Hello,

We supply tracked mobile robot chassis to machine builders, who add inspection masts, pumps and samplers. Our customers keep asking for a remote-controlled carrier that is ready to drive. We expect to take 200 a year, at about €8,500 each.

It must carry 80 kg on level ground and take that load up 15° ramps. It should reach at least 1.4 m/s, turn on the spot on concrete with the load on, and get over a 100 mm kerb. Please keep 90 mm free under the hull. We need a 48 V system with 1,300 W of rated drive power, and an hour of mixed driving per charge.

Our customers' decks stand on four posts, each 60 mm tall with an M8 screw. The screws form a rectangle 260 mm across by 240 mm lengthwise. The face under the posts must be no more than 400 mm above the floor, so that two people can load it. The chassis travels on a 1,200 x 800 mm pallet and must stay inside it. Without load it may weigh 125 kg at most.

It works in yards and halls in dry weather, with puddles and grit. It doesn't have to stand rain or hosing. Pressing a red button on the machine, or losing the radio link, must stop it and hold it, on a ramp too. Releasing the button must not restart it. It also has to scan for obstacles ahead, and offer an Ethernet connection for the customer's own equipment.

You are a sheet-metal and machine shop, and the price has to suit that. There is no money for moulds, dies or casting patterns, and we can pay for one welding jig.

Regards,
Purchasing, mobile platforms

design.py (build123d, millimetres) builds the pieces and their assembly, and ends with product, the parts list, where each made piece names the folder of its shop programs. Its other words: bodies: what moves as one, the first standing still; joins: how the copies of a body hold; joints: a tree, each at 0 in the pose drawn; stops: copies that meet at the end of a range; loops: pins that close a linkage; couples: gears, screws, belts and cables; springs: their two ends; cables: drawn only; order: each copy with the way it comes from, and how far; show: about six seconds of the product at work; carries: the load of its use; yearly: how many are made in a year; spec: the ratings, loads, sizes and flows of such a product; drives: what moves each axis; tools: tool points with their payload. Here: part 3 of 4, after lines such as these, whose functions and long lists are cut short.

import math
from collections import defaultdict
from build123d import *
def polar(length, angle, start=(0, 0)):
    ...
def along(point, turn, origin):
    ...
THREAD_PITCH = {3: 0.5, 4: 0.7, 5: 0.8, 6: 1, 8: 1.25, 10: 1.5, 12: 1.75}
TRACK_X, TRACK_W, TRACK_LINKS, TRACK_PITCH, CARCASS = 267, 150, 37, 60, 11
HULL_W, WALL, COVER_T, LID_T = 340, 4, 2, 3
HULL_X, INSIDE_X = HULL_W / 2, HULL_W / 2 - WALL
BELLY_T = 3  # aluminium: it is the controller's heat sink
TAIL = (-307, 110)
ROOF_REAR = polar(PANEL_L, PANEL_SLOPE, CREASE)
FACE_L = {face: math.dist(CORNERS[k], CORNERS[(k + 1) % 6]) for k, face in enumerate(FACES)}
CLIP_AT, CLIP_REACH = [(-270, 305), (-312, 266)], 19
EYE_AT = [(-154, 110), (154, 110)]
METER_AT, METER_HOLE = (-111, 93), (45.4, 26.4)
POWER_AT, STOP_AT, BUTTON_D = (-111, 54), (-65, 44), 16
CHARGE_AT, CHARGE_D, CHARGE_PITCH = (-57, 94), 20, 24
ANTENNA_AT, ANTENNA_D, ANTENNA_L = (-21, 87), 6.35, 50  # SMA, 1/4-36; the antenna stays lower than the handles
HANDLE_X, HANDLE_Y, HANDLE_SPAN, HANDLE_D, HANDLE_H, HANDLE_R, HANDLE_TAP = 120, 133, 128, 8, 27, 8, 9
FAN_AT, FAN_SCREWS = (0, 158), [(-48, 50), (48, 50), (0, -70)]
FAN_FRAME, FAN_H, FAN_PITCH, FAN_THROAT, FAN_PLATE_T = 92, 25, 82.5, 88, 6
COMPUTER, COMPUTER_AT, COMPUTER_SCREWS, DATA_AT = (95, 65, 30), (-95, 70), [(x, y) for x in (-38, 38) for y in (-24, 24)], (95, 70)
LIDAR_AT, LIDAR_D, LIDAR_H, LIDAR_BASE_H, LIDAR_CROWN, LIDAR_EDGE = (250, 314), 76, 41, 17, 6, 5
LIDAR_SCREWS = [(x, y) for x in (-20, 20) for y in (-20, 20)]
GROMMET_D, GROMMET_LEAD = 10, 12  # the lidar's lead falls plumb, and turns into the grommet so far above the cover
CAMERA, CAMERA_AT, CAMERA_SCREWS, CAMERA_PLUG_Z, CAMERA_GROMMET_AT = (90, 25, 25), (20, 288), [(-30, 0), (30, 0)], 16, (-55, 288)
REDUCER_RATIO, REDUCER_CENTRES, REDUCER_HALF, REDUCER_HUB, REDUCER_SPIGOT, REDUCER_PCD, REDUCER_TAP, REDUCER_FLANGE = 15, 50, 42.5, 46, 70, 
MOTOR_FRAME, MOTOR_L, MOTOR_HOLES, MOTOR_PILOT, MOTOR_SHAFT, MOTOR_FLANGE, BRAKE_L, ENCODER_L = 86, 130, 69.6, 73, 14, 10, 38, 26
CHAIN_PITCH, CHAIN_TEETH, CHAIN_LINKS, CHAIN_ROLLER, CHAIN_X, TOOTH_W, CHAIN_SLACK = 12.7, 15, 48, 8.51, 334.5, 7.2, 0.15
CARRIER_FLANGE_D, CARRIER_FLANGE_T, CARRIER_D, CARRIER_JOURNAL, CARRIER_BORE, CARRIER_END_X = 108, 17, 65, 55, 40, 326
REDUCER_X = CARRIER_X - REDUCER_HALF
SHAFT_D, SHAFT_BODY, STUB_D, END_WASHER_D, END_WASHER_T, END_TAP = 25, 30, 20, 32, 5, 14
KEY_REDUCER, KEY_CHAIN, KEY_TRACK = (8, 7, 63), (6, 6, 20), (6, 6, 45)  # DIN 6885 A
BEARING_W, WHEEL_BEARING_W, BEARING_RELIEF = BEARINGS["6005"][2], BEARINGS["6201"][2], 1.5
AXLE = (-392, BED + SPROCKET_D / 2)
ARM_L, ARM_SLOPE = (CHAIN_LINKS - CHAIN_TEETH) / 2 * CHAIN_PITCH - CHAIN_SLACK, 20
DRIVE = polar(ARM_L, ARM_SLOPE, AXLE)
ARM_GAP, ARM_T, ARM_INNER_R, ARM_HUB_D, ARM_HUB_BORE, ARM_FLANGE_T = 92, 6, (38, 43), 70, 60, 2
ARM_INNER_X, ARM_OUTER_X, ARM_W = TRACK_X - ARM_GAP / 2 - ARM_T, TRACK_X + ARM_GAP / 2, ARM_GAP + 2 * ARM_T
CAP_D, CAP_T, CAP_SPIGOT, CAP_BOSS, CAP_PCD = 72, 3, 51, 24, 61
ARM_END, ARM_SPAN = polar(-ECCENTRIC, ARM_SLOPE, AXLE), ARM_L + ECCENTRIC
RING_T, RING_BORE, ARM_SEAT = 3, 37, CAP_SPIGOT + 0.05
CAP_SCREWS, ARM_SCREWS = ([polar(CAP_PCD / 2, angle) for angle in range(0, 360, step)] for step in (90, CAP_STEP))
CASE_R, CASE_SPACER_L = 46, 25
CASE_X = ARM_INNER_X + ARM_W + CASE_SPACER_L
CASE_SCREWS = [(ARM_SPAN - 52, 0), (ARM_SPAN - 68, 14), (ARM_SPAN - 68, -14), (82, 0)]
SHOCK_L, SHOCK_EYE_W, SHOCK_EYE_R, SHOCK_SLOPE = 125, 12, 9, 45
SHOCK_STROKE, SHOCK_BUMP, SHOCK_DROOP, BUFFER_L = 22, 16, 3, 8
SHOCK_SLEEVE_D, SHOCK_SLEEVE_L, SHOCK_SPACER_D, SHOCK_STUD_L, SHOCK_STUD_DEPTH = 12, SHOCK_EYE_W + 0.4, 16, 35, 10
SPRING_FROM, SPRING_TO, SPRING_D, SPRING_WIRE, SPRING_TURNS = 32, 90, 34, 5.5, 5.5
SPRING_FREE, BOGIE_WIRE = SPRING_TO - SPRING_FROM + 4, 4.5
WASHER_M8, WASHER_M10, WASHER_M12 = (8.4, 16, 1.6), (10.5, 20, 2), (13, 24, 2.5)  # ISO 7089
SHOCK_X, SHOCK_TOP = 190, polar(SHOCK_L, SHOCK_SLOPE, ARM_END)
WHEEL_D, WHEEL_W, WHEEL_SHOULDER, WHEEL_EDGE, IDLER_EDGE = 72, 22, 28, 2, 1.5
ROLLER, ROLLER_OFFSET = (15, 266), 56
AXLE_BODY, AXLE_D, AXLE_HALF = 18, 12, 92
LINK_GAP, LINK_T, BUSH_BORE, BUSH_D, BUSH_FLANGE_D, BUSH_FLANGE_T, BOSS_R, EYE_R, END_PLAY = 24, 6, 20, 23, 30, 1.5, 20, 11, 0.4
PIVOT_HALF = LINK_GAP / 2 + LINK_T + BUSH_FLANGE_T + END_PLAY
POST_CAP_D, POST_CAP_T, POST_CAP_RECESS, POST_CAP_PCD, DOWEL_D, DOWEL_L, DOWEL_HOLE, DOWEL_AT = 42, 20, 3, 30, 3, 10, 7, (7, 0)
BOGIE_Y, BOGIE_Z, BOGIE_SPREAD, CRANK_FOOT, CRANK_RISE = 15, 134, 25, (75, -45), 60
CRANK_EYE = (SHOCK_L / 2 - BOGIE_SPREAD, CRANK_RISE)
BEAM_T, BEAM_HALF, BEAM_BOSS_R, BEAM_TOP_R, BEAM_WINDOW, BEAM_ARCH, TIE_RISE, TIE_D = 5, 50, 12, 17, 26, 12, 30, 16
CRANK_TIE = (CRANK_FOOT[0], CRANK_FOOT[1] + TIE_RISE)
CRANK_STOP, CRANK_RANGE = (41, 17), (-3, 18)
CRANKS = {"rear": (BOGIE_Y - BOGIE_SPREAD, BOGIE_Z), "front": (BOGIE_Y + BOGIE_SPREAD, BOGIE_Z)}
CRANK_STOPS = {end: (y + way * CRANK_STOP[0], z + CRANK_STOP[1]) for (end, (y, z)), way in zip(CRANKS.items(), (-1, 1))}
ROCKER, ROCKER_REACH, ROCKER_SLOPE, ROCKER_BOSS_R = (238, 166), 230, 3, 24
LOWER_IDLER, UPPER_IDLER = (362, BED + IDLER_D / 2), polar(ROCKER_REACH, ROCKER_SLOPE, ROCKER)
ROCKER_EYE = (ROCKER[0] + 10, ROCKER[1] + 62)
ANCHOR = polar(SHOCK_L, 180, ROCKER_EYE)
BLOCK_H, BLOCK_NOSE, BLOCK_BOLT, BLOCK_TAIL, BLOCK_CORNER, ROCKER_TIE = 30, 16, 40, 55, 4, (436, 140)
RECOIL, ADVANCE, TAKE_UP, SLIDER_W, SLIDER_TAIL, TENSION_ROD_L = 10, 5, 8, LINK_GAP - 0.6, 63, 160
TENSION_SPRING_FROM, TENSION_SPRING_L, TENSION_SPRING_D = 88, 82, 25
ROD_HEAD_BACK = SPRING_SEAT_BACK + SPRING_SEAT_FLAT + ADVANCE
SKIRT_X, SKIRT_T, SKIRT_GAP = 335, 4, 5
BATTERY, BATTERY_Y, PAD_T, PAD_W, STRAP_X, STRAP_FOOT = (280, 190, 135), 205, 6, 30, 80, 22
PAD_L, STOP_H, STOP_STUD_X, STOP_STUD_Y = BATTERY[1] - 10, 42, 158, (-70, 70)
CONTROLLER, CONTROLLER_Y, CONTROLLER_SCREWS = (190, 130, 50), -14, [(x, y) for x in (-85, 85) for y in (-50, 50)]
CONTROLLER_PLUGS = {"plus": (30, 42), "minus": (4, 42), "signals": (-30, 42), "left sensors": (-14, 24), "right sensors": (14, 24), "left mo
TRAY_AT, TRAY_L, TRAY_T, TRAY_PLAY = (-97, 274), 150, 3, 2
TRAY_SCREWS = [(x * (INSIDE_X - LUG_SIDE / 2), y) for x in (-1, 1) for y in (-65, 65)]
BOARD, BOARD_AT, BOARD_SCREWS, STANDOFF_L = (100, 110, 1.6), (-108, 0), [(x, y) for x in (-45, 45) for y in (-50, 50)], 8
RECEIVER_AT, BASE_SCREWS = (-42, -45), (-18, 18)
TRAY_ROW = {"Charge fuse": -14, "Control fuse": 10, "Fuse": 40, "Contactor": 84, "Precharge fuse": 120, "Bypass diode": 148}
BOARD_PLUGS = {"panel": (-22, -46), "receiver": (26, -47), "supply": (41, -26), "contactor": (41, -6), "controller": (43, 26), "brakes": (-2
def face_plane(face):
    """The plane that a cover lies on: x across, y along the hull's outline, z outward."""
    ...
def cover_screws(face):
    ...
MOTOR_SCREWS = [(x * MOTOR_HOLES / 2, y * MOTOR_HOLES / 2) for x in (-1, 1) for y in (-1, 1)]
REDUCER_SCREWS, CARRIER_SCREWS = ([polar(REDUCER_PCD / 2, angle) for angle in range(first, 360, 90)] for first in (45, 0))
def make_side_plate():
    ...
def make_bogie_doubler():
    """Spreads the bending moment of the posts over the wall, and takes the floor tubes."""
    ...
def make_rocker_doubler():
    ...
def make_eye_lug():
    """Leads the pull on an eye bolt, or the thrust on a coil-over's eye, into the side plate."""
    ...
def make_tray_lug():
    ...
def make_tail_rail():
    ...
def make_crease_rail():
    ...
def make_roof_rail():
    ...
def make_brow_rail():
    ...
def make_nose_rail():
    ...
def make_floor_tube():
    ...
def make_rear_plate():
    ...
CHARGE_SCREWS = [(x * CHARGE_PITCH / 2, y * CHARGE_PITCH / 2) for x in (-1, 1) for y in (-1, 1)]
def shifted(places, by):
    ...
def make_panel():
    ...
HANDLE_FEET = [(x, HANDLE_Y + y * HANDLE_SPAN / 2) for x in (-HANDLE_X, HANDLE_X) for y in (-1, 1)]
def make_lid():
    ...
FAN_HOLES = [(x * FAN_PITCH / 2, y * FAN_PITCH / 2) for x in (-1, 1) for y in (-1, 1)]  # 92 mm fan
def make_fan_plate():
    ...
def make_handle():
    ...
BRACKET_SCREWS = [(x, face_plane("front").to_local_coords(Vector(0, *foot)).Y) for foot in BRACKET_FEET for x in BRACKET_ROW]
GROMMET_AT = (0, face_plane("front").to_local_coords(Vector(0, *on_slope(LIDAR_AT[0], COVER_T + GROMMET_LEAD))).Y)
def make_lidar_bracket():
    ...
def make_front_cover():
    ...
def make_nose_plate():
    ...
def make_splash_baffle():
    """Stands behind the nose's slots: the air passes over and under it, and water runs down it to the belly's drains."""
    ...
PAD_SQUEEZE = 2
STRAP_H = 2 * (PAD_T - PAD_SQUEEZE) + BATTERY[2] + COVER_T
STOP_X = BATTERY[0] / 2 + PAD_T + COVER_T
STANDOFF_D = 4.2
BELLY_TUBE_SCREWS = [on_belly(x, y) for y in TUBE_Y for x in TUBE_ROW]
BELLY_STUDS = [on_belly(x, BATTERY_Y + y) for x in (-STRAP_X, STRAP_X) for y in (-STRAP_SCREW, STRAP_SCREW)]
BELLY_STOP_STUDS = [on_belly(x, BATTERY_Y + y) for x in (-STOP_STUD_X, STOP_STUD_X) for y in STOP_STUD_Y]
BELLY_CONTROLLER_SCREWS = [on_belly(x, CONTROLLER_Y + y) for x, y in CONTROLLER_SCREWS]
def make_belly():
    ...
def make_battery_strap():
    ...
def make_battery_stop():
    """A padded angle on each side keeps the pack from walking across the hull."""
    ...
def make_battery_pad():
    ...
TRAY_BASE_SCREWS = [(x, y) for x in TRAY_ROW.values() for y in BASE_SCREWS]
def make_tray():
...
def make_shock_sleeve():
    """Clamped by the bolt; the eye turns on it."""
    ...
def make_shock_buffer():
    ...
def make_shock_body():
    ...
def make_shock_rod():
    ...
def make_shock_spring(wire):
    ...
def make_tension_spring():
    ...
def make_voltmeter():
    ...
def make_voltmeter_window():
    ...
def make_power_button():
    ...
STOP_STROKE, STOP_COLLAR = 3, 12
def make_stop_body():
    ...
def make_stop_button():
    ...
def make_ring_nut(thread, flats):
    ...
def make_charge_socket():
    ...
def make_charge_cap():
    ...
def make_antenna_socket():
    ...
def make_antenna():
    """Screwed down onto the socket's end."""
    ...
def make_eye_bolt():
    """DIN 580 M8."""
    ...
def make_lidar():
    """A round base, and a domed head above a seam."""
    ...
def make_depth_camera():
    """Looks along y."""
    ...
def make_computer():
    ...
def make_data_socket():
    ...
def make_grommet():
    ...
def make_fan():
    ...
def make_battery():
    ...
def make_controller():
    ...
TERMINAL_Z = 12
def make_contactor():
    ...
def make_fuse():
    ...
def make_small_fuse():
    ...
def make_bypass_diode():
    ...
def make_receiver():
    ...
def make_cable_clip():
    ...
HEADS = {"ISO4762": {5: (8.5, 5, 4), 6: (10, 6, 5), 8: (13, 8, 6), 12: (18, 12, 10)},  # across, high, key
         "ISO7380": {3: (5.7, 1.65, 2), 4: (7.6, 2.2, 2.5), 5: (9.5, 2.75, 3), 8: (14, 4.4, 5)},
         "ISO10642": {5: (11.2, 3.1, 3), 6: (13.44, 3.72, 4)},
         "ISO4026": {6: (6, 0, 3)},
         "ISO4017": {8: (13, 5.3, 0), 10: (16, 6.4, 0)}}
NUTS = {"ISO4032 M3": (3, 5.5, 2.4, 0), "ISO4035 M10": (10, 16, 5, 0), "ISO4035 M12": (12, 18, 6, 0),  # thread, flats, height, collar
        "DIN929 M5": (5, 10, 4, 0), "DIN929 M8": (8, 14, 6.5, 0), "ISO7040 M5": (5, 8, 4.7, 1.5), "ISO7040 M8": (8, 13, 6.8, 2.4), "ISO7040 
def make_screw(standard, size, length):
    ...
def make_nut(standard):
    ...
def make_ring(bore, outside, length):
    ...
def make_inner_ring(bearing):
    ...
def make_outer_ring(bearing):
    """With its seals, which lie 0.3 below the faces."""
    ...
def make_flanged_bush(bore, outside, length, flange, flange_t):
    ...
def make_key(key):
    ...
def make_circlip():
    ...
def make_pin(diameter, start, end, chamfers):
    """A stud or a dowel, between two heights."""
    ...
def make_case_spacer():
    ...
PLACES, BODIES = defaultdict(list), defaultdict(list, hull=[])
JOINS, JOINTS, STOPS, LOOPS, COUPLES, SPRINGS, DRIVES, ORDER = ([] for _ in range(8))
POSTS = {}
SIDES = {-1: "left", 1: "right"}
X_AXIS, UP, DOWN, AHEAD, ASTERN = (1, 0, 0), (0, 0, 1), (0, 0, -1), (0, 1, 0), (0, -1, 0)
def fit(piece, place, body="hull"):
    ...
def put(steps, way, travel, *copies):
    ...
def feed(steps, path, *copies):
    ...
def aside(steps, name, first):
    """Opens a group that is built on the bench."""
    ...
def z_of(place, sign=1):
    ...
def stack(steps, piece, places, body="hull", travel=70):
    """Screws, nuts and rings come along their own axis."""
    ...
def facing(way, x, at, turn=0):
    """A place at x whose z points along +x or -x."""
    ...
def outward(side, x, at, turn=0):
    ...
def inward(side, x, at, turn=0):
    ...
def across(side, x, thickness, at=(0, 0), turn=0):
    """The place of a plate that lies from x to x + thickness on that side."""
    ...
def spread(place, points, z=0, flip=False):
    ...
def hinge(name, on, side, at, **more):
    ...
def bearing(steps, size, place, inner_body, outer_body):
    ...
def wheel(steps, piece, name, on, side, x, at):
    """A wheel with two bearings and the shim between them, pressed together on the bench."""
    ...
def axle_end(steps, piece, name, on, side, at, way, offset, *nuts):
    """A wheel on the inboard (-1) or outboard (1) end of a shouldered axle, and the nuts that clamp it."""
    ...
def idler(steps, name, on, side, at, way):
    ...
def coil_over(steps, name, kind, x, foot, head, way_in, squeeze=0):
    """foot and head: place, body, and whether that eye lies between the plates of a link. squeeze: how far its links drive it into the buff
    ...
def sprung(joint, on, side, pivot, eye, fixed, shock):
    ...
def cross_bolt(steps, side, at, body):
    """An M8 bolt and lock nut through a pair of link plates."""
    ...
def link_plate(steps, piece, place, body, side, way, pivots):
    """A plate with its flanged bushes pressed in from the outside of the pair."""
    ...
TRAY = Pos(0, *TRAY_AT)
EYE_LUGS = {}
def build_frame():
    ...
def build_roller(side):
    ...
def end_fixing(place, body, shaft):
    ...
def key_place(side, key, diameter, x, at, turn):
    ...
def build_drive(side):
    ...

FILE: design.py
def build_arm(side, drive_shaft):
    arm, sprocket, drive = (f"{SIDES[side]} {part}" for part in ("arm", "sprocket", "drive"))
    out, back = (side, 0, 0), (-side, 0, 0)
    screws_at = [along(at, ARM_SLOPE, ARM_END) for at in CAP_SCREWS]
    hub = fit("Arm hub", outward(side, ARM_INNER_X, DRIVE), arm)
    bench = aside(ORDER, arm, hub)
    for piece, x, way in (("Inner arm", ARM_INNER_X, back), ("Outer arm", ARM_OUTER_X, out)):
        JOINS.append([put(bench, way, 30, fit(piece, across(side, x, ARM_T, ARM_END, ARM_SLOPE), arm)), hub, "weld"])  # MAG fillet welds between the plates
    for place in (inward(side, ARM_INNER_X, DRIVE), outward(side, ARM_INNER_X + ARM_W, DRIVE)):
        JOINS.append([stack(bench, "Arm bush", [place], arm)[0], hub, "press"])
    disc = fit("Track sprocket", outward(side, TRACK_X, AXLE, AXLE_TURN), sprocket)
    put(bench, ASTERN, 170, disc)
    axle = fit("Live axle", outward(side, AXLE_BEARINGS_X[0], AXLE, AXLE_TURN), sprocket)
    shaft = aside(bench, arm + " axle", axle)
    rings = bearing(shaft, "6004", inward(side, AXLE_BEARINGS_X[0] + BEARING_W, AXLE), sprocket, arm)
    cap = put(shaft, back, 40, fit("Bearing cap", outward(side, CAP_X, ARM_END, ARM_SLOPE), arm))
    put(shaft, (0, *polar(1, AXLE_TURN)), 20, fit("Key 6x6x45", key_place(side, KEY_TRACK, STUB_D, TRACK_X, AXLE, AXLE_TURN), sprocket))
    put(bench, back, 140, f"@{arm} axle")
    JOINS.extend([ring, seat, "press"] for ring, seat in zip(rings, (axle, cap)))
    stack(bench, "Button screw M5x10", [inward(side, ARM_INNER_X - CAP_T, at) for at in screws_at], arm)
    bearing(bench, "6004", outward(side, AXLE_BEARINGS_X[1], AXLE), sprocket, arm)
    stack(bench, "Bearing ring", [outward(side, AXLE_BEARINGS_X[1], ARM_END, ARM_SLOPE)], arm)
    stack(bench, "Button screw M5x10", [outward(side, ARM_OUTER_X + ARM_T + RING_T, at) for at in screws_at], arm)
    JOINS.append([stack(bench, "Shock stud", [inward(side, CAP_X + SHOCK_STUD_DEPTH - SHOCK_STUD_L, ARM_END)], arm)[0], cap, "glue"])  # thread lock
    shock = coil_over(bench, arm, "Shock", side * SHOCK_X, (ARM_END, arm, False), (SHOCK_TOP, "hull", False), [(-side * 60, 0, 0)])
    stack(bench, "Washer M8", [inward(side, CAP_X - SHOCK_SLEEVE_L, ARM_END)], arm)
    stack(bench, "Lock nut M8", [inward(side, CAP_X - SHOCK_SLEEVE_L - WASHER_M8[2], ARM_END)], arm)
    stack(ORDER, "Shock mount", [outward(side, HULL_X, SHOCK_TOP)])
    put(ORDER, out, 200, "@" + arm)
    stack(ORDER, "Button screw M8x40", [outward(side, CAP_X, SHOCK_TOP)])
    JOINS.append([stack(ORDER, "Circlip", [outward(side, CIRCLIP_X, DRIVE)])[0], f"Carrier-{len(PLACES['Circlip'])}", "snap"])
    chain_wheels = []
    for at, turn, body, shaft in ((AXLE, AXLE_TURN, sprocket, axle), (DRIVE, AXLE_TURN + 180, drive, drive_shaft)):
        feed(ORDER, [(0, *polar(4, turn)), (side * 60, 0, 0)], fit("Key 6x6x20", key_place(side, KEY_CHAIN, STUB_D, KEY_CHAIN_X, at, turn), body))
        chain_wheels += stack(ORDER, "Chain sprocket", [outward(side, ARM_OUTER_X, at, turn)], body)
        end_fixing(outward(side, ARM_OUTER_X + CHAIN_HUB_L, at), body, shaft)
    chain = fit("Chain", facing(1, side * CHAIN_X, AXLE, ARM_SLOPE), arm)
    ORDER.append({"put": [chain], "in_place": "wound"})  # endless: it goes on together with its sprockets
    case_at = [along(at, ARM_SLOPE, ARM_END) for at in CASE_SCREWS]
    stack(ORDER, "Case spacer", [outward(side, CASE_X - CASE_SPACER_L, at) for at in case_at], arm)
    cover = fit("Case cover", across(side, CASE_X, COVER_T, ARM_END, ARM_SLOPE), arm)
    rim = put(aside(ORDER, arm + " case", cover), back, 30, fit("Case rim", across(side, CASE_X - CASE_SPACER_L, CASE_SPACER_L, ARM_END, ARM_SLOPE), arm))
    JOINS.append([rim, cover, "weld"])  # TIG, stitched
    put(ORDER, out, 60, f"@{arm} case")
    stack(ORDER, "Screw M5x12", [outward(side, CASE_X + COVER_T, at) for at in case_at], arm)
    sprung(arm, "hull", side, DRIVE, ARM_END, SHOCK_TOP, shock)
    hinge(sprocket, arm, side, AXLE)
    COUPLES.append({"follows": sprocket, "drive": drive, "between": chain_wheels, "belt": chain})
    return disc


def post_cap(side, at):
    dowel = stack(ORDER, "Dowel 3x10", spread(outward(side, POST_X + POST_L - DOWEL_L / 2, at), [DOWEL_AT]))[0]
    JOINS.append([dowel, POSTS[side, at], "press"])
    stack(ORDER, "Post cap", [outward(side, TRACK_X + PIVOT_HALF, at)])
    stack(ORDER, "Screw M8x50", [outward(side, SKIRT_X - POST_CAP_HEAD_DEPTH, at)])


def build_bogie(side):
    out, eyes, wheels = (side, 0, 0), {}, []
    for (end, pivot), way in zip(CRANKS.items(), (-1, 1)):
        crank, beam = f"{SIDES[side]} {end} crank", f"{SIDES[side]} {end} beam"
        foot, tie, eyes[end] = ((pivot[0] + way * y, pivot[1] + z) for y, z in (CRANK_FOOT, CRANK_TIE, CRANK_EYE))
        axles = shifted(BEAM_WHEELS, foot)
        crank_plate = lambda lane: facing(way, side * (TRACK_X + lane * (LINK_GAP + LINK_T) / 2) - way * LINK_T / 2, pivot, 90 - 90 * way)
        beam_plate = fit("Beam plate", across(side, TRACK_X - PIVOT_HALF - BEAM_T, BEAM_T, foot), beam)
        bench = aside(ORDER, crank, beam_plate)
        stack(bench, "Screw M12x65", [inward(side, TRACK_X - PIVOT_HALF - BEAM_T, at) for at in (foot, *axles)], beam, 80)
        stack(bench, "Wheel spacer", [outward(side, TRACK_X - PIVOT_HALF, at) for at in axles], beam)
        stack(bench, "Beam sleeve", [outward(side, TRACK_X - PIVOT_HALF, foot)], beam)
        inner = link_plate(bench, "Crank plate", crank_plate(-1), crank, side, -1, (pivot, foot))
        put(bench, out, 70, f"@{inner} bushed")
        stack(bench, "Tie", [outward(side, TRACK_X - LINK_GAP / 2, tie)], crank)
        head = stack(bench, "Screw M8x16", [inward(side, TRACK_X - LINK_GAP / 2 - LINK_T, tie)], crank)[0]
        for at in axles:
            name = f"{SIDES[side]} road wheel {len(wheels) + 1}"
            wheels.append(wheel(bench, "Road wheel", name, beam, side, TRACK_X, at))
            put(bench, out, 70, "@" + name)
        put(bench, out, 70, f"@{link_plate(bench, 'Crank plate', crank_plate(1), crank, side, 1, (pivot, foot))} bushed")
        stack(bench, "Screw M8x16", [outward(side, TRACK_X + LINK_GAP / 2 + LINK_T, tie)], crank)
        stack(bench, "Wheel spacer", [outward(side, TRACK_X + WHEEL_W / 2, at) for at in axles], beam)
        put(bench, out, 70, fit("Beam plate", across(side, TRACK_X + PIVOT_HALF, BEAM_T, foot), beam))
        stack(bench, "Lock nut M12", [outward(side, TRACK_X + PIVOT_HALF + BEAM_T, at) for at in (foot, *axles)], beam)
        put(ORDER, out, 200, "@" + crank)
        post_cap(side, pivot)
        rock = 2 * math.degrees(math.asin((BEAM_WINDOW - HEADS["ISO4762"][8][0]) / 4 / TIE_RISE))
        ends = sorted(way * angle for angle in CRANK_RANGE)
        hinge(crank, "hull", side, pivot, range=ends)
        STOPS.extend({"joint": crank, "at": at, "between": [inner, POSTS[side, CRANK_STOPS[end]]]} for at in ends)
        hinge(beam, crank, side, foot, range=[-rock, rock])
        STOPS.extend({"joint": beam, "at": at, "between": [beam_plate, head]} for at in (-rock, rock))
    rear, front = (f"{SIDES[side]} {end} crank" for end in CRANKS)
    coil_over(ORDER, f"{SIDES[side]} bogie", "Bogie shock", side * TRACK_X, (eyes["rear"], rear, True), (eyes["front"], front, True), [(0, 0, 35), (0, -90, 0), (0, 0, 200)], BUFFER_L / 2)
    for end in CRANKS:
        cross_bolt(ORDER, side, eyes[end], f"{SIDES[side]} {end} crank")
    return wheels


def build_rocker(side):
    rocker, slider = (f"{SIDES[side]} {part}" for part in ("rocker", "tensioner"))
    out, slope = (side, 0, 0), (0, *polar(1, ROCKER_SLOPE))
    inner = link_plate(ORDER, "Rocker plate", across(side, TRACK_X - LINK_GAP / 2 - LINK_T, LINK_T, ROCKER), rocker, side, -1, [ROCKER])
    ORDER[-1]["group"], bench = rocker, ORDER[-1]["steps"]
    put(bench, out, 40, fit("Axle block", across(side, TRACK_X - LINK_GAP / 2, LINK_GAP, LOWER_IDLER, LOWER_WAY), rocker))
    behind = lambda distance, way: Location(Plane((side * TRACK_X, *polar(-distance, ROCKER_SLOPE, UPPER_IDLER)), X_AXIS, way * Vector(slope)))
    rod = fit("Bolt M10x160", behind(ROD_HEAD_BACK, -1), slider)
    unit = aside(bench, slider, rod)
    seat = put(unit, slope, 170, fit("Spring seat", facing(1, side * TRACK_X, SPRING_SEAT, ROCKER_SLOPE), rocker))
    spring = stack(unit, "Tension spring", [behind(TENSION_SPRING_FROM + TENSION_SPRING_L, 1)], rocker, 140)[0]
    stack(unit, "Washer M10", [behind(TENSION_SPRING_FROM, 1)], slider)
    nut = NUTS["ISO4035 M10"][2]
    for back in (TENSION_SPRING_FROM - WASHER_M10[2], TENSION_SPRING_FROM - WASHER_M10[2] - nut, SLIDER_TAIL + nut):
        stack(unit, "Thin nut M10", [behind(back, 1)], slider)
    put(unit, slope, 40, fit("Slider", across(side, TRACK_X - SLIDER_W / 2, SLIDER_W, UPPER_IDLER, ROCKER_SLOPE), slider))
    put(bench, out, 60, "@" + slider)
    for at, turn, body in ((LOWER_IDLER, LOWER_WAY, rocker), (UPPER_IDLER, ROCKER_SLOPE, slider)):
        axle = stack(bench, "Idler axle", [outward(side, TRACK_X, at)], body, 200)[0]
        stack(bench, "Set screw M6x6", [Location(Plane((side * TRACK_X, *polar(AXLE_BODY / 2 + 6, turn, at)), X_AXIS, (0, *polar(1, turn))))], body)
    stack(bench, "Tie", [outward(side, TRACK_X - LINK_GAP / 2, ROCKER_TIE)], rocker)
    stack(bench, "Screw M8x16", [inward(side, TRACK_X - LINK_GAP / 2 - LINK_T, ROCKER_TIE)], rocker)
    outer = link_plate(bench, "Rocker plate", across(side, TRACK_X + LINK_GAP / 2, LINK_T, ROCKER), rocker, side, 1, [ROCKER])
    put(bench, out, 120, f"@{outer} bushed")
    cross_bolt(bench, side, LOWER_BOLT, rocker)
    stack(bench, "Screw M8x16", [outward(side, TRACK_X + LINK_GAP / 2 + LINK_T, ROCKER_TIE)], rocker)
    first_idler = idler(bench, "lower", rocker, side, LOWER_IDLER, -1)
    put(ORDER, out, 220, "@" + rocker)
    post_cap(side, ROCKER)
    shock = coil_over(ORDER, rocker, "Shock", side * TRACK_X, (ANCHOR, "hull", False), (ROCKER_EYE, rocker, True), [(0, 0, 200)])
    stack(ORDER, "Washer M8", [outward(side, TRACK_X + SHOCK_SLEEVE_L / 2, ANCHOR)])
    stack(ORDER, "Screw M8x30", [outward(side, TRACK_X + SHOCK_SLEEVE_L / 2 + WASHER_M8[2], ANCHOR)])
    cross_bolt(ORDER, side, ROCKER_EYE, rocker)
    sprung(rocker, "hull", side, ROCKER, ROCKER_EYE, ANCHOR, shock)
    JOINTS.append({"name": slider, "type": "slide", "on": rocker, "moves": slider, "at": [side * TRACK_X, *UPPER_IDLER], "axis": slope, "range": [-RECOIL, ADVANCE]})
    SPRINGS.append({"copy": spring, **{end: [body, tuple(behind(TENSION_SPRING_FROM + length, 1).position)] for end, body, length in (("from", rocker, TENSION_SPRING_L), ("to", slider, 0))}})
    STOPS.extend({"joint": slider, "at": end, "between": pair} for end, pair in ((-RECOIL, [axle, inner]), (ADVANCE, [rod, seat])))
    return first_idler


def build_track(side, sprocket, wheels):
    """The track goes on from the side while the upper idlers are off, which leaves room to lift its lugs over the sprocket. The last wheels then slide in beside the lugs, with the tensioner's rod screwed in."""
    name, track = SIDES[side], fit("Track", facing(1, side * TRACK_X, (0, 0)))
    ORDER.append({"put": [track], "in_place": "wound"})
    wheels.append(axle_end(ORDER, "Road wheel", f"{name} roller", "hull", side, ROLLER, 1, ROLLER_OFFSET, "Thin nut M12", "Thin nut M12"))
    wheels.append(idler(ORDER, "lower", f"{name} rocker", side, LOWER_IDLER, 1))
    wheels += [idler(ORDER, "upper", f"{name} tensioner", side, UPPER_IDLER, way) for way in (-1, 1)]
    for copy in wheels:
        body = next(body for body, copies in BODIES.items() if copy in copies)
        COUPLES.append({"follows": body, "drive": f"{name} sprocket", "between": [copy, sprocket], "belt": track})
    put(ORDER, (side, 0, 0), 60, fit(f"Skirt {name}", across(side, SKIRT_X, SKIRT_T)))
    stack(ORDER, "Screw M5x12", [outward(side, SKIRT_X + SKIRT_T, at) for at in SKIRT_SCREWS])
    stack(ORDER, "Sunk screw M5x12", [outward(side, SKIRT_X + SKIRT_T, at) for at in SKIRT_SUNK])


def close(face, thickness, group=None, piece=None):
    place = Location(face_plane(face))
    put(ORDER, z_of(place), 250, "@" + group if group else fit(piece, place))
    stack(ORDER, "Button screw M5x10", spread(place, cover_screws(face), thickness))


BELLY = Location(face_plane("belly"))


def build_belly():
    belly = fit("Belly", BELLY)
    bench = aside(ORDER, "belly", belly)
    JOINS.extend([stud, belly, "press"] for stud in stack(bench, "Stud M5x16", spread(BELLY, BELLY_STUDS + BELLY_STOP_STUDS, BELLY_T, True)))  # self-clinching
    stack(bench, "Controller", [Pos(0, CONTROLLER_Y, TAIL[1])])
    stack(bench, "Button screw M5x10", spread(BELLY, BELLY_CONTROLLER_SCREWS, BELLY_T))
    JOINS.extend([pad, belly, "glue"] for pad in stack(bench, "Battery pad", [Pos(x, BATTERY_Y, TAIL[1]) for x in (-STRAP_X, STRAP_X)]))
    for side in SIDES:
        stop = stack(bench, "Battery stop", [Location((0, BATTERY_Y, TAIL[1]), 90 - 90 * side)])[0]
        pad = stack(bench, "Battery pad", [inward(side, STOP_X - COVER_T, (BATTERY_Y, TAIL[1] + STOP_H - PAD_W / 2), 90)], travel=30)[0]
        JOINS.append([pad, stop, "glue"])
    stack(bench, "Lock nut M5", spread(BELLY, BELLY_STOP_STUDS, -COVER_T, True))
    close("belly", BELLY_T, "belly")
    stack(ORDER, "Button screw M5x30", spread(BELLY, BELLY_TUBE_SCREWS, BELLY_T))


def build_battery():
    stack(ORDER, "Battery", [Pos(0, BATTERY_Y, TAIL[1] + PAD_T - PAD_SQUEEZE)], travel=250)  # in and out through the front cover's opening
    for side, name in SIDES.items():
        place = Pos(side * STRAP_X, BATTERY_Y, TAIL[1])
        strap = fit("Battery strap", place)
        pad = stack(aside(ORDER, f"{name} strap", strap), "Battery pad", spread(place, [(0, 0)], STRAP_H - COVER_T, True), travel=160)[0]
        JOINS.append([pad, strap, "glue"])
        feed(ORDER, [(0, 0, 140), (0, 14, 0), (0, 0, 110)], f"@{name} strap")
    stack(ORDER, "Lock nut M5", spread(BELLY, BELLY_STUDS, -COVER_T, True))


CLIP_WAYS = (0, 90)

def build_tray():
    tray = fit("Tray", TRAY)
    bench = aside(ORDER, "tray", tray)
    posts = shifted(BOARD_SCREWS, BOARD_AT)
    JOINS.extend([post, tray, "press"] for post in stack(bench, "Standoff M3x8", spread(TRAY, posts)))  # self-clinching
    stack(bench, "Power board", spread(TRAY, [BOARD_AT], STANDOFF_L))
    stack(bench, "Button screw M3x6", spread(TRAY, posts, STANDOFF_L + BOARD[2]))
    JOINS.append([stack(bench, "Receiver", spread(TRAY, [RECEIVER_AT], TRAY_T))[0], tray, "glue"])  # double-sided foam tape
    for piece, x in TRAY_ROW.items():
        stack(bench, piece, spread(TRAY, [(x, 0)], TRAY_T))
    stack(bench, "Button screw M4x10", spread(TRAY, TRAY_BASE_SCREWS, flip=True))
    put(ORDER, UP, 150, "@tray")
    stack(ORDER, "Button screw M5x10", spread(TRAY, TRAY_SCREWS, TRAY_T))
    for side in SIDES:
        feed(ORDER, [(-side * 20, 0, 0), (0, 15, 0), (0, 0, 120)], *[fit("Cable clip", inward(side, INSIDE_X, at, turn)) for at, turn in zip(CLIP_AT, CLIP_WAYS)])
        stack(ORDER, "Button screw M5x16", [outward(side, HULL_X, at) for at in CLIP_AT], travel=18)


PANEL, LID = Location(face_plane("panel").offset(COVER_T)), Location(face_plane("roof"))


def build_covers():
    eyes = stack(ORDER, "Eye bolt", spread(Location(face_plane("rear")), EYE_AT, COVER_T))
    JOINS.extend([eye, lug, "glue"] for eye, lug in zip(eyes, EYE_LUGS.values()))  # thread lock

    place = Location(face_plane("nose"))
    nose = fit("Nose plate", place)
    baffle = stack(aside(ORDER, "nose", nose), "Splash baffle", spread(place, [(0, FACE_L["nose"] / 2)], flip=True), travel=30)[0]
    JOINS.append([baffle, nose, "weld"])  # spot welds through its feet
    close("nose", COVER_T, "nose")

    panel = fit("Panel", Location(face_plane("panel")))
    bench = aside(ORDER, "panel", panel)
    meter, window = (fit(piece, PANEL * Pos(METER_AT)) for piece in ("Voltmeter", "Voltmeter window"))
    JOINS.extend(([put(bench, z_of(PANEL), 40, meter, window), panel, "snap"], [window, meter, "glue"]))
    stack(bench, "Power button", spread(PANEL, [POWER_AT]))
    stop = fit("Stop body", PANEL * Pos(STOP_AT)), fit("Stop button", PANEL * Pos(STOP_AT), "stop button")
    put(bench, z_of(PANEL), 50, *stop)
    JOINTS.append({"name": "stop button", "type": "slide", "on": "hull", "moves": "stop button", "at": tuple((PANEL * Pos(STOP_AT)).position), "axis": z_of(PANEL), "range": [-STOP_STROKE, 0], "holds_by": list(stop)})
    stack(bench, "Button nut", spread(PANEL, [POWER_AT, STOP_AT], -COVER_T, True))
    put(bench, z_of(PANEL), 40, fit("Charge socket", PANEL * Pos(CHARGE_AT)))
    stack(bench, "Button screw M3x8", spread(PANEL, shifted(CHARGE_SCREWS, CHARGE_AT), 2.5))
    stack(bench, "Nut M3", spread(PANEL, shifted(CHARGE_SCREWS, CHARGE_AT), -COVER_T, True))
    stack(bench, "Charge cap", spread(PANEL, [CHARGE_AT]))
    put(bench, z_of(PANEL, -1), 40, fit("Antenna socket", PANEL * Pos(ANTENNA_AT)))
    stack(bench, "Antenna nut", spread(PANEL, [ANTENNA_AT]))
    stack(bench, "Antenna", spread(PANEL, [ANTENNA_AT]))
    close("panel", COVER_T, "panel")

    place, shelf = Location(face_plane("front")), Pos(0, *LIDAR_AT)
    cover = fit("Front cover", place)
    bench = aside(ORDER, "front cover", cover)
    JOINS.extend([grommet, cover, "snap"] for grommet in stack(bench, "Grommet", spread(place, [GROMMET_AT, CAMERA_GROMMET_AT], COVER_T)))
    sensor = aside(bench, "lidar", fit("Lidar bracket", shelf))
    stack(sensor, "Lidar", [shelf])
    stack(sensor, "Button screw M3x6", spread(shelf, LIDAR_SCREWS, -COVER_T, True))
    put(bench, z_of(place), 60, "@lidar")
    stack(bench, "Button screw M5x12", spread(place, BRACKET_SCREWS, 2 * COVER_T))
    stack(bench, "Lock nut M5", spread(place, BRACKET_SCREWS, flip=True))
    stack(bench, "Depth camera", spread(place, [CAMERA_AT], COVER_T))
    stack(bench, "Button screw M3x6", spread(place, shifted(CAMERA_SCREWS, CAMERA_AT), flip=True))
    put(bench, z_of(place, -1), 40, fit("Computer", place * Pos(COMPUTER_AT)))
    stack(bench, "Button screw M4x10", spread(place, shifted(COMPUTER_SCREWS, COMPUTER_AT), COVER_T))
    stack(bench, "Data socket", spread(place, [DATA_AT], COVER_T))
    stack(bench, "Button nut", spread(place, [DATA_AT], flip=True))
    close("front", COVER_T, "front cover")

    bench = aside(ORDER, "lid", fit("Lid", LID))
    stack(bench, "Handle", spread(LID, [(-HANDLE_X, HANDLE_Y), (HANDLE_X, HANDLE_Y)], LID_T))
    stack(bench, "Button screw M4x10", spread(LID, HANDLE_FEET, flip=True))
    under = LID * Pos(*FAN_AT, -FAN_PLATE_T)
    put(bench, DOWN, 40, fit("Fan plate", under))
    put(bench, DOWN, 40, fit("Fan", under))
    stack(bench, "Button screw M4x30", spread(under, FAN_HOLES, -FAN_H, True))
    stack(bench, "Button screw M5x10", spread(LID, shifted(FAN_SCREWS, FAN_AT), LID_T))
    close("roof", LID_T, "lid")


build_frame()
ROLLERS = {side: build_roller(side) for side in SIDES}
SHAFTS = {side: build_drive(side) for side in SIDES}
build_belly()
build_tray()
close("rear", COVER_T, piece="Rear plate")
RUNNING = {side: (build_arm(side, SHAFTS[side]), [*build_bogie(side), build_rocker(side), ROLLERS[side]]) for side in SIDES}
for side in SIDES:
    build_track(side, *RUNNING[side])
build_battery()
build_covers()


# ---------------------------------------------------------------- cables

def lead(diameter, colour, *corners):
    """A cable along straight runs, each corner rounded to a radius of 3.5 diameters."""
    points = [Vector(p) for p in corners]
    ways = [(b - a).normalized() for a, b in zip(points, points[1:])]
    through = [(points[0], ways[0])]
    for point, before, after in zip(points[1:], ways, ways[1:]):
        reach = 3.5 * diameter * math.tan(math.radians(before.get_angle(after) / 2))
        through += [(point - before * reach, before), (point + after * reach, after)]
    return {"d": diameter, "finish": f"{colour} rubber", "through": [["hull", tuple(point), tuple(way)] for point, way in through + [(points[-1], ways[-1])]]}


def from_panel(at, depth, run=12):
    return [(PANEL * Pos(*at, -z)).position for z in (depth, depth + run)]


def on_front(*points):
    """Points in the front cover's plane, and below it."""
    return [(Location(face_plane("front")) * Pos(*point)).position for point in points]


def to_plug(name, height=308, aside=0):
    """Down into a plug of the power board."""
    x, y, z = (TRAY * Pos(BOARD_AT) * Pos(*BOARD_PLUGS[name], STANDOFF_L + BOARD[2] + PLUG_H)).position
    return [(x + aside, y, height), (x + aside, y, z)]


def from_controller(name, height, aside=0):
    """Up out of a terminal or socket of the controller."""
    x, y = CONTROLLER_PLUGS[name]
    return [(x + aside, CONTROLLER_Y + y, z) for z in (TAIL[1] + CONTROLLER[2], height)]


def bridge(x0, x1, y, height=314):
    """From the top of one terminal on the tray to the next."""
    return [(x0, y, LUG_Z + 5), (x0, y, height), (x1, y, height), (x1, y, LUG_Z + 5)]


def service_loop(side, lane=0):
    """Up through both clips: slack enough to lift the panel off."""
    x, (upper, lower) = side * (INSIDE_X - CLIP_REACH + 2.6 * lane), CLIP_AT
    return [(x, lower[0], 240 - 3 * lane), (x, lower[0], 283), (x, -288, upper[1]), (x, -200 + 4 * lane, upper[1])]


PLUG_H = 7
DECK_Z, MOTOR_Z, MOTOR_Y = TRAY_AT[1] + TRAY_T, DRIVE[1] + REDUCER_CENTRES, DRIVE[0] + REDUCER_FLANGE
LUG_Z, SOCKET_Y, SOCKET_Z = DECK_Z + TERMINAL_Z, BATTERY_Y - BATTERY[1] / 2 - 8, TAIL[1] + PAD_T - PAD_SQUEEZE + BATTERY[2] - 25
CHARGE_X, CONTROL_X, FUSE_X, CONTACTOR_X, PRECHARGE_X, DIODE_X = TRAY_ROW.values()
RECEIVER_X, RECEIVER_Y, REAR_LUG, FRONT_LUG = RECEIVER_AT[0], TRAY_AT[0] + RECEIVER_AT[1], TRAY_AT[0] - 35, TRAY_AT[0] + 35
CHARGE_PINS = shifted([(4, 0), (-4, 0)], CHARGE_AT)
BRAKE_TOP = {side: (side * REDUCER_X, MOTOR_Y + MOTOR_L + BRAKE_L / 2, MOTOR_Z + 41) for side in SIDES}
FAN_Y, COMPUTER_PLUGS = ROOF_REAR[0] + FAN_AT[1], shifted([(-30, -12), (30, 0), (25, COMPUTER[1] / 2), (-5, COMPUTER[1] / 2)], COMPUTER_AT)

# Rails:
#   48 V drive, 32 A rated and 62 A for seconds: battery, 50 A fuse, contactor, controller; 6 mm2 leads. A diode across the contactor leads braking current back to the battery when it is open.
#   48 V charge, 10 A: charge socket, 15 A fuse, battery; 2.5 mm2 leads.
#   48 V control, 1.5 A: from the 50 A fuse through the 5 A fuse to the power board and the power button; it feeds the voltmeter, the computer and the converters.
#   48 V armed: from 48 V control through the stop button; it precharges the controller through a PTC resistor and a 2 A fuse beside the contactor.
#   48 V run, 0.6 A: from 48 V armed through the board's self-holding relay to the contactor's coil and both brakes.
#   12 V, 0.5 A: converter on the board, for the fan, the relay and the 5 V converter.  5 V, 0.5 A: for the receiver and the board's microcontroller.
# Each motor: one channel of the controller by 3 x 2.5 mm2, 31 A peak; Hall sensors and encoder by a shielded cable to the same channel; its brake from the board.
# The brakes lift only while the controller closes its brake output: they hold at standstill, while it starts and when it trips.
# The receiver's two stick channels pass through the board to the controller, as does the computer's serial line; the board's microcontroller reads the sticks and the arming channel.
# Lidar and depth camera take their 5 V from the computer and send their scans there, by USB; the data socket is the computer's Ethernet.
# The stop button, or a lost radio link, drops the relay, the contactor and the brakes. They stay off until the arming switch is set off and on again, with the sticks at rest.
# No two plugs of the board are alike. The leads of panel, lid and front cover are long enough to lay each aside before it is unplugged.
CABLES = [
    lead(6, "red", (20, SOCKET_Y, SOCKET_Z), (20, 60, SOCKET_Z), (20, 60, LUG_Z), (FUSE_X, -10, LUG_Z), (FUSE_X, FRONT_LUG, LUG_Z)),
    lead(6, "red", (FUSE_X, REAR_LUG, LUG_Z), (FUSE_X, -160, LUG_Z), (CONTACTOR_X, -160, LUG_Z), (CONTACTOR_X, REAR_LUG, LUG_Z)),
    lead(6, "red", (CONTACTOR_X, FRONT_LUG, LUG_Z), (CONTACTOR_X, -15, LUG_Z), (42, 22, LUG_Z), *from_controller("plus", 195)[::-1]),
    lead(6, "black", (4, SOCKET_Y, SOCKET_Z), *from_controller("minus", SOCKET_Z)[::-1]),
    *[lead(4, "red", *bridge(CONTACTOR_X - 3, DIODE_X, y, 326)) for y in (REAR_LUG + 2.5, FRONT_LUG - 2.5)],
    lead(4, "orange", *from_panel(CHARGE_PINS[0], 16, 22), (CHARGE_X, -190, LUG_Z), (CHARGE_X, REAR_LUG, LUG_Z)),
    lead(4, "orange", (CHARGE_X, FRONT_LUG, LUG_Z), (CHARGE_X, 45, LUG_Z), (-10, 72, SOCKET_Z), (-10, SOCKET_Y, SOCKET_Z)),
    lead(4, "black", *from_panel(CHARGE_PINS[1], 16, 22), (-42, -215, 250), (-42, 40, 250), (-22, 72, SOCKET_Z), (-22, SOCKET_Y, SOCKET_Z)),
    *[lead(8, "black", *from_controller(f"{name} motor", MOTOR_Z), (side * 28, -80, MOTOR_Z), (side * (REDUCER_X - MOTOR_FRAME / 2), -80, MOTOR_Z)) for side, name in SIDES.items()],
    *[lead(5, "grey", *from_controller(f"{name} sensors", 186), (side * 48, 65, 186), (side * 48, 65, MOTOR_Z), (side * (REDUCER_X - 26), 65, MOTOR_Z)) for side, name in SIDES.items()],
    lead(3, "blue", BRAKE_TOP[-1], (*BRAKE_TOP[-1][:2], 308), *to_plug("brakes", aside=-4)),
    lead(3, "blue", BRAKE_TOP[1], (*BRAKE_TOP[1][:2], 316), (-90, 10, 316), *to_plug("brakes", 316, 4)),
    *[lead(2.5, colour, *from_panel(at, depth), (at[0], -276 - 3 * lane, 240 - 3 * lane), *service_loop(-1, lane), *to_plug("panel", aside=8 * lane))
      for colour, at, depth, lane in (("black", POWER_AT, 30, 1), ("black", METER_AT, 18, 0), ("yellow", STOP_AT, 30, -1))],
    lead(2.5, "black", *from_panel(ANTENNA_AT, 14), (50, -280, 240), *service_loop(1), (RECEIVER_X, -200, 305), (RECEIVER_X, -185, DECK_Z + 8), (RECEIVER_X, RECEIVER_Y - 22.5, DECK_Z + 8)),
    lead(3, "grey", (RECEIVER_X, RECEIVER_Y, DECK_Z + 16), (RECEIVER_X, RECEIVER_Y, 308), *to_plug("receiver")),
    lead(4, "red", *bridge(FUSE_X, CONTROL_X, REAR_LUG + 2.5)),
    lead(2, "red", (CONTROL_X, FRONT_LUG - 2.5, LUG_Z + 5), (CONTROL_X, FRONT_LUG - 2.5, 303), *to_plug("supply", 303)),
    lead(4, "red", *bridge(CONTACTOR_X + 3, PRECHARGE_X, FRONT_LUG - 2.5)),
    lead(2, "orange", (PRECHARGE_X, REAR_LUG, LUG_Z), (PRECHARGE_X, -150, LUG_Z), (PRECHARGE_X, -150, 305), (-20, -150, 305), *to_plug("supply", 305)),
    lead(2, "black", *from_controller("minus", 301, -6), *to_plug("supply", 301)),
    lead(3, "blue", (CONTACTOR_X - 22, TRAY_AT[0] - 6, 306), *to_plug("contactor", 306)),
    lead(4, "grey", *from_controller("signals", 308), *to_plug("controller")),
    lead(2, "black", (-FAN_FRAME / 2, FAN_Y, 325), (-150, FAN_Y, 325), (-150, 25, 325), (-55, 25, 325), (-55, -25, 325), *to_plug("fan", 325)),
    lead(4, "black", *on_front((*COMPUTER_PLUGS[0], -COMPUTER[2]), (*COMPUTER_PLUGS[0], -50)), (125, 90, 284), (125, 50, 324), (-100, 50, 310), *to_plug("computer", 310)),
    lead(4, "grey", *on_front((*DATA_AT, COVER_T - 20), (*DATA_AT, -48), (*COMPUTER_PLUGS[1], -48), (*COMPUTER_PLUGS[1], -COMPUTER[2]))),
    lead(4, "black", (0, *LIDAR_AT), *on_front((*GROMMET_AT, COVER_T + GROMMET_LEAD), (*GROMMET_AT, -20), (COMPUTER_PLUGS[2][0], 130, -18), (*COMPUTER_PLUGS[2], -18))),
    lead(4, "black", *on_front((CAMERA_AT[0] - CAMERA[0] / 2, CAMERA_AT[1], COVER_T + CAMERA_PLUG_Z), (*CAMERA_GROMMET_AT, COVER_T + CAMERA_PLUG_Z), (*CAMERA_GROMMET_AT, -17),
                               (CAMERA_GROMMET_AT[0], 215, -16), (COMPUTER_PLUGS[3][0], 130, -18), (*COMPUTER_PLUGS[3], -18))),
]


if __name__ == "__main__":
    def copies(piece, shape):
        return [place * shape for place in PLACES[piece]]

    assembly = Compound(children=[
        *copies("Side plate", make_side_plate()),  # Side plate
        *copies("Bogie doubler", make_bogie_doubler()),  # Bogie doubler
        *copies("Rocker doubler", make_rocker_doubler()),  # Rocker doubler
        *copies("Eye lug", make_eye_lug()),  # Eye lug
        *copies("Tray lug", make_tray_lug()),  # Tray lug
        *copies("Tail rail", make_tail_rail()),  # Tail rail
        *copies("Crease rail", make_crease_rail()),  # Crease rail
        *copies("Roof rail", make_roof_rail()),  # Roof rail
        *copies("Brow rail", make_brow_rail()),  # Brow rail
        *copies("Nose rail", make_nose_rail()),  # Nose rail
        *copies("Floor tube", make_floor_tube()),  # Floor tube
        *copies("Rear plate", make_rear_plate()),  # Rear plate
        *copies("Panel", make_panel()),  # Panel
        *copies("Lid", make_lid()),  # Lid
        *copies("Front cover", make_front_cover()),  # Front cover
        *copies("Nose plate", make_nose_plate()),  # Nose plate
        *copies("Splash baffle", make_splash_baffle()),  # Splash baffle
        *copies("Belly", make_belly()),  # Belly
        *copies("Lidar bracket", make_lidar_bracket()),  # Lidar bracket
        *copies("Arm hub", make_arm_hub()),  # Arm hub
        *copies("Inner arm", make_inner_arm()),  # Inner arm
        *copies("Outer arm", make_outer_arm()),  # Outer arm
        *copies("Case cover", make_case_cover()),  # Case cover
        *copies("Case rim", make_case_rim()),  # Case rim
        *copies("Skirt left", make_skirt_left()),  # Skirt left
        *copies("Skirt right", make_skirt_right()),  # Skirt right
        *copies("Battery strap", make_battery_strap()),  # Battery strap
        *copies("Battery stop", make_battery_stop()),  # Battery stop
        *copies("Battery pad", make_battery_pad()),  # Battery pad
        *copies("Carrier", make_carrier()),  # Carrier
        *copies("Bearing ring", make_bearing_ring()),  # Bearing ring
        *copies("Track sprocket", make_track_sprocket()),  # Track sprocket
        *copies("Post cap", make_post_cap()),  # Post cap
        *copies("Axle block", make_axle_block()),  # Axle block
        *copies("Road wheel", make_road_wheel()),  # Road wheel
        *copies("Idler wheel", make_idler_wheel()),  # Idler wheel
        *copies("Idler spacer", make_idler_spacer()),  # Idler spacer
        *copies("Crank plate", make_crank_plate()),  # Crank plate
        *copies("Beam plate", make_beam_plate()),  # Beam plate
        *copies("Rocker plate", make_rocker_plate()),  # Rocker plate
        *copies("Anchor post", make_anchor_post()),  # Anchor post
        *copies("Pivot post", make_pivot_post()),  # Pivot post
        *copies("Slider", make_slider()),  # Slider
        *copies("Tray", make_tray()),  # Tray
        *copies("Fan plate", make_fan_plate()),  # Fan plate
        *copies("Drive shaft", make_drive_shaft()),  # Drive shaft
        *copies("Live axle", make_live_axle()),  # Live axle
        *copies("End washer", make_end_washer()),  # End washer
        *copies("Bearing cap", make_bearing_cap()),  # Bearing cap
        *copies("Shock spacer", make_shock_spacer()),  # Shock spacer
        *copies("Shock mount", make_shock_mount()),  # Shock mount
        *copies("Beam sleeve", make_beam_sleeve()),  # Beam sleeve
        *copies("Wheel spacer", make_wheel_spacer()),  # Wheel spacer
        *copies("Tie", make_tie()),  # Tie
        *copies("Roller spacer", make_roller_spacer()),  # Roller spacer
        *copies("Spring seat", make_spring_seat()),  # Spring seat
        *copies("Idler axle", make_idler_axle()),  # Idler axle
        *copies("Roller axle", make_roller_axle()),  # Roller axle
        *copies("Handle", make_handle()),  # Handle
        *copies("Power board", make_power_board()),  # Power board
        *copies("Track", make_track()),  # Track
        *copies("Chain", make_chain()),  # Chain
        *copies("Chain sprocket", make_chain_sprocket()),  # Chain sprocket
        *copies("Reducer case", make_reducer_case()),  # Reducer case
        *copies("Reducer wheel", make_reducer_wheel()),  # Reducer wheel
        *copies("Reducer worm", make_reducer_worm()),  # Reducer worm
        *copies("Motor stator", make_motor_stator()),  # Motor stator
        *copies("Motor rotor", make_motor_rotor()),  # Motor rotor
        *copies("Motor brake", make_motor_brake()),  # Motor brake
        *copies("Motor encoder", make_motor_encoder()),  # Motor encoder
        *copies("Shock body", make_shock_body()),  # Shock body
        *copies("Shock rod", make_shock_rod()),  # Shock rod
        *copies("Shock sleeve", make_shock_sleeve()),  # Shock sleeve
        *copies("Shock spring", make_shock_spring(SPRING_WIRE)),  # Shock spring
        *copies("Shock buffer", make_shock_buffer()),  # Shock buffer
        *copies("Bogie shock body", make_shock_body()),  # Bogie shock body
        *copies("Bogie shock rod", make_shock_rod()),  # Bogie shock rod
        *copies("Bogie shock spring", make_shock_spring(BOGIE_WIRE)),  # Bogie shock spring
        *copies("Bogie shock buffer", make_shock_buffer()),  # Bogie shock buffer
        *copies("Tension spring", make_tension_spring()),  # Tension spring
        *copies("Battery", make_battery()),  # Battery
        *copies("Controller", make_controller()),  # Controller
        *copies("Contactor", make_contactor()),  # Contactor
        *copies("Fuse", make_fuse()),  # Fuse
        *copies("Charge fuse", make_small_fuse()),  # Charge fuse
        *copies("Control fuse", make_small_fuse()),  # Control fuse
        *copies("Precharge fuse", make_small_fuse()),  # Precharge fuse
        *copies("Bypass diode", make_bypass_diode()),  # Bypass diode
        *copies("Receiver", make_receiver()),  # Receiver
        *copies("Depth camera", make_depth_camera()),  # Depth camera
        *copies("Lidar", make_lidar()),  # Lidar
        *copies("Computer", make_computer()),  # Computer
        *copies("Data socket", make_data_socket()),  # Data socket
        *copies("Fan", make_fan()),  # Fan
        *copies("Voltmeter", make_voltmeter()),  # Voltmeter
        *copies("Voltmeter window", make_voltmeter_window()),  # Voltmeter window
        *copies("Power button", make_power_button()),  # Power button
        *copies("Stop body", make_stop_body()),  # Stop body
        *copies("Stop button", make_stop_button()),  # Stop button
        *copies("Button nut", make_ring_nut(BUTTON_D, 19)),  # Button nut
        *copies("Charge socket", make_charge_socket()),  # Charge socket
        *copies("Charge cap", make_charge_cap()),  # Charge cap
        *copies("Antenna socket", make_antenna_socket()),  # Antenna socket
        *copies("Antenna nut", make_ring_nut(ANTENNA_D, 9)),  # Antenna nut
        *copies("Antenna", make_antenna()),  # Antenna
        *copies("Eye bolt", make_eye_bolt()),  # Eye bolt
        *copies("Weld nut", make_nut("DIN929 M5")),  # Weld nut
        *copies("Deck nut", make_nut("DIN929 M8")),  # Deck nut
        *copies("Grommet", make_grommet()),  # Grommet
        *copies("Cable clip", make_cable_clip()),  # Cable clip
        *copies("Case spacer", make_case_spacer()),  # Case spacer
        *copies("Link bush", make_flanged_bush(BUSH_BORE, BUSH_D, LINK_T, BUSH_FLANGE_D, BUSH_FLANGE_T)),  # Link bush
        *copies("Arm bush", make_flanged_bush(CARRIER_JOURNAL, ARM_HUB_BORE, 20, ARM_HUB_D - 2, ARM_FLANGE_T)),  # Arm bush
        *copies("Bearing shim", make_ring(AXLE_D + 0.1, AXLE_BODY, 2)),  # Bearing shim
        *copies("Circlip", make_circlip()),  # Circlip
        *copies("Key 8x7x63", make_key(KEY_REDUCER)),  # Key 8x7x63
        *copies("Key 6x6x20", make_key(KEY_CHAIN)),  # Key 6x6x20
        *copies("Key 6x6x45", make_key(KEY_TRACK)),  # Key 6x6x45
        *copies("Inner ring 6201", make_inner_ring("6201")),  # Inner ring 6201
        *copies("Outer ring 6201", make_outer_ring("6201")),  # Outer ring 6201
        *copies("Inner ring 6004", make_inner_ring("6004")),  # Inner ring 6004
        *copies("Outer ring 6004", make_outer_ring("6004")),  # Outer ring 6004
        *copies("Inner ring 6005", make_inner_ring("6005")),  # Inner ring 6005
        *copies("Outer ring 6005", make_outer_ring("6005")),  # Outer ring 6005
        *copies("Washer M12", make_ring(*WASHER_M12)),  # Washer M12
        *copies("Washer M8", make_ring(*WASHER_M8)),  # Washer M8
        *copies("Shock stud", make_pin(8, -SHOCK_STUD_L, 0, (0.6, 0.6))),  # Shock stud
        *copies("Dowel 3x10", make_pin(DOWEL_D, 0, DOWEL_L, (0.3, 0.3))),  # Dowel 3x10
        *copies("Bolt M8x30", make_screw("ISO4017", 8, 30)),  # Bolt M8x30
        *copies("Thin nut M12", make_nut("ISO4035 M12")),  # Thin nut M12
        *copies("Lock nut M12", make_nut("ISO7040 M12")),  # Lock nut M12
        *copies("Screw M6x20", make_screw("ISO4762", 6, 20)),  # Screw M6x20
        *copies("Screw M8x30", make_screw("ISO4762", 8, 30)),  # Screw M8x30
        *copies("Sunk screw M6x16", make_screw("ISO10642", 6, 16)),  # Sunk screw M6x16
        *copies("Standoff M3x8", make_ring(3, STANDOFF_D, STANDOFF_L)),  # Standoff M3x8
        *copies("Button screw M3x6", make_screw("ISO7380", 3, 6)),  # Button screw M3x6
        *copies("Button screw M4x10", make_screw("ISO7380", 4, 10)),  # Button screw M4x10
        *copies("Button screw M5x10", make_screw("ISO7380", 5, 10)),  # Button screw M5x10
        *copies("Button screw M5x16", make_screw("ISO7380", 5, 16)),  # Button screw M5x16
        *copies("Screw M5x12", make_screw("ISO4762", 5, 12)),  # Screw M5x12
        *copies("Screw M8x20", make_screw("ISO4762", 8, 20)),  # Screw M8x20
        *copies("Screw M8x50", make_screw("ISO4762", 8, 50)),  # Screw M8x50
        *copies("Lock nut M8", make_nut("ISO7040 M8")),  # Lock nut M8
        *copies("Screw M12x65", make_screw("ISO4762", 12, 65)),  # Screw M12x65
        *copies("Screw M8x16", make_screw("ISO4762", 8, 16)),  # Screw M8x16
        *copies("Button screw M8x40", make_screw("ISO7380", 8, 40)),  # Button screw M8x40
        *copies("Bolt M10x160", make_screw("ISO4017", 10, TENSION_ROD_L)),  # Bolt M10x160
        *copies("Washer M10", make_ring(*WASHER_M10)),  # Washer M10
        *copies("Thin nut M10", make_nut("ISO4035 M10")),  # Thin nut M10
        *copies("Set screw M6x6", make_screw("ISO4026", 6, 6)),  # Set screw M6x6
        *copies("Button screw M5x12", make_screw("ISO7380", 5, 12)),  # Button screw M5x12
        *copies("Sunk screw M5x12", make_screw("ISO10642", 5, 12)),  # Sunk screw M5x12
        *copies("Stud M5x16", make_pin(5, 0, 16, (0, 0.6))),  # Stud M5x16
        *copies("Button screw M5x30", make_screw("ISO7380", 5, 30)),  # Button screw M5x30
        *copies("Lock nut M5", make_nut("ISO7040 M5")),  # Lock nut M5
        *copies("Button screw M3x8", make_screw("ISO7380", 3, 8)),  # Button screw M3x8
        *copies("Nut M3", make_nut("ISO4032 M3")),  # Nut M3
        *copies("Button screw M4x30", make_screw("ISO7380", 4, 30)),  # Button screw M4x30
    ])


def made(material, finish, *threads, folder=None):
    return {"folder": folder, "material": material, "finish": finish, **({"threads": list(threads)} if threads else {})}


def bought(name, finish, grams=None, *threads, **more):
    return {"bought": name, "finish": finish, **({"grams": grams} if grams else {}), **({"threads": list(threads)} if threads else {}), **more}


def thread(size, start, end, male=False, pitch=None):
    return {"male": male, "d": size, "pitch": pitch or THREAD_PITCH[size], "from": list(start), "to": list(end)}


def tapped(size, places, start, end):
    return [thread(size, (*at, start), (*at, end)) for at in places]


STEEL, FRAME_STEEL, SHAFT_STEEL, TURNING_STEEL, STAINLESS, ALUMINIUM = "mild steel S235", "structural steel S355", "steel C45", "free-cutting steel 11SMnPb30", "stainless steel 304", "aluminium 6061-T6"
BLACK, BRIGHT, ZINC, DARK, ANODISED, PLASTIC = "#17181b paint", "stainless steel", "zinc steel", "blackened steel", "#1c1d20 anodised", "black plastic"
HARD_ANODISED = "#26272a hard anodised"
REDUCER = "worm gearbox NMRV050 15:1, hollow bore 25, 86 frame input"
MOTOR = "brushless motor 86 frame 48 V 650 W 3000 rpm with Hall sensors, 48 V power-off brake with hand release, and 1000-line encoder"
SHOCK = f"coil-over shock absorber {SHOCK_L} mm with buffer, spring 90 N/mm, free length {SPRING_FREE}, eyes 12 x 12"
BOGIE_SHOCK = f"coil-over shock absorber {SHOCK_L} mm with buffer, spring 44 N/mm, free length {SPRING_FREE}, eyes 12 x 12"
METER, STOP, SOCKET = "panel voltmeter 0-100 V, 48 x 29", "emergency stop switch 16 mm, latching, normally closed, 60 V 5 A", "charge socket 20 mm flange type with cap, 60 V 10 A"


def axle_threads(*spans):
    return [thread(AXLE_D, (0, 0, start), (0, 0, end), True) for start, end in spans]


PIECES = {
    **{name: made(FRAME_STEEL, BLACK) for name in ("Side plate", "Bogie doubler", "Rocker doubler", "Anchor post", "Pivot post", "Lid")},
    **{name: made(STEEL, BLACK) for name in ("Eye lug", "Tray lug", "Tail rail", "Crease rail", "Roof rail", "Brow rail", "Nose rail", "Floor tube", "Rear plate", "Panel", "Front cover", "Nose plate",
                                             "Splash baffle", "Lidar bracket", "Arm hub", "Inner arm", "Outer arm", "Case cover", "Case rim")},
    **{name: made(ALUMINIUM, BLACK) for name in ("Skirt left", "Skirt right", "Belly")},
    **{name: made(STEEL, ZINC) for name in ("Battery strap", "Battery stop")},
    "Battery pad": made("foam", "black rubber"),
    **{name: made(ALUMINIUM, HARD_ANODISED) for name in ("Carrier", "Track sprocket")},
    **{name: made(ALUMINIUM, ANODISED) for name in ("Bearing ring", "Post cap", "Axle block", "Road wheel", "Idler wheel",
                                                    "Crank plate", "Beam plate", "Rocker plate", "Idler spacer", "Slider", "Tray", "Fan plate")},
    **{name: made(SHAFT_STEEL, DARK) for name in ("Drive shaft", "Live axle")},
    **{name: made(TURNING_STEEL, ZINC) for name in ("End washer", "Shock spacer", "Beam sleeve", "Wheel spacer", "Tie", "Roller spacer", "Spring seat")},
    "Bearing cap": made(TURNING_STEEL, BLACK),
    "Shock mount": made(TURNING_STEEL, DARK),
    "Idler axle": made(SHAFT_STEEL, ZINC, *axle_threads(*IDLER_THREADS)),
    "Roller axle": made(SHAFT_STEEL, ZINC, *axle_threads(*ROLLER_THREADS)),
    "Handle": made(STAINLESS, BRIGHT),
    "Power board": made("FR4", "green"),
    "Track": bought(f"endless rubber track {TRACK_W} x {TRACK_PITCH} x {TRACK_LINKS}, aramid cords", "black rubber", 7200, material="rubber NR"),
    "Chain": bought(f"roller chain 08B-1, {CHAIN_LINKS} links, endless", DARK, 420, material="steel"),
    "Chain sprocket": bought(f"chain sprocket 08B-1, {CHAIN_TEETH} teeth, finished to order: bore 20 with keyway, hub turned to 32", DARK, 190, material=SHAFT_STEEL),
    "Reducer case": bought(REDUCER, "#2d5d9f paint", 2100,
                           *[thread(8, (side * REDUCER_HALF, y - REDUCER_CENTRES, z), (side * (REDUCER_HALF - REDUCER_TAP), y - REDUCER_CENTRES, z)) for side in SIDES for y, z in REDUCER_SCREWS],
                           *tapped(6, MOTOR_SCREWS, REDUCER_FLANGE, REDUCER_FLANGE - 12), material="aluminium A380"),
    "Reducer wheel": bought(REDUCER, "bronze", 950),
    "Reducer worm": bought(REDUCER, "steel", 450),
    "Motor stator": bought(MOTOR, "#202226 paint", 2500),
    "Motor rotor": bought(MOTOR, "steel", 900),
    "Motor brake": bought(MOTOR, ZINC, 800),
    "Motor encoder": bought(MOTOR, PLASTIC, 100),
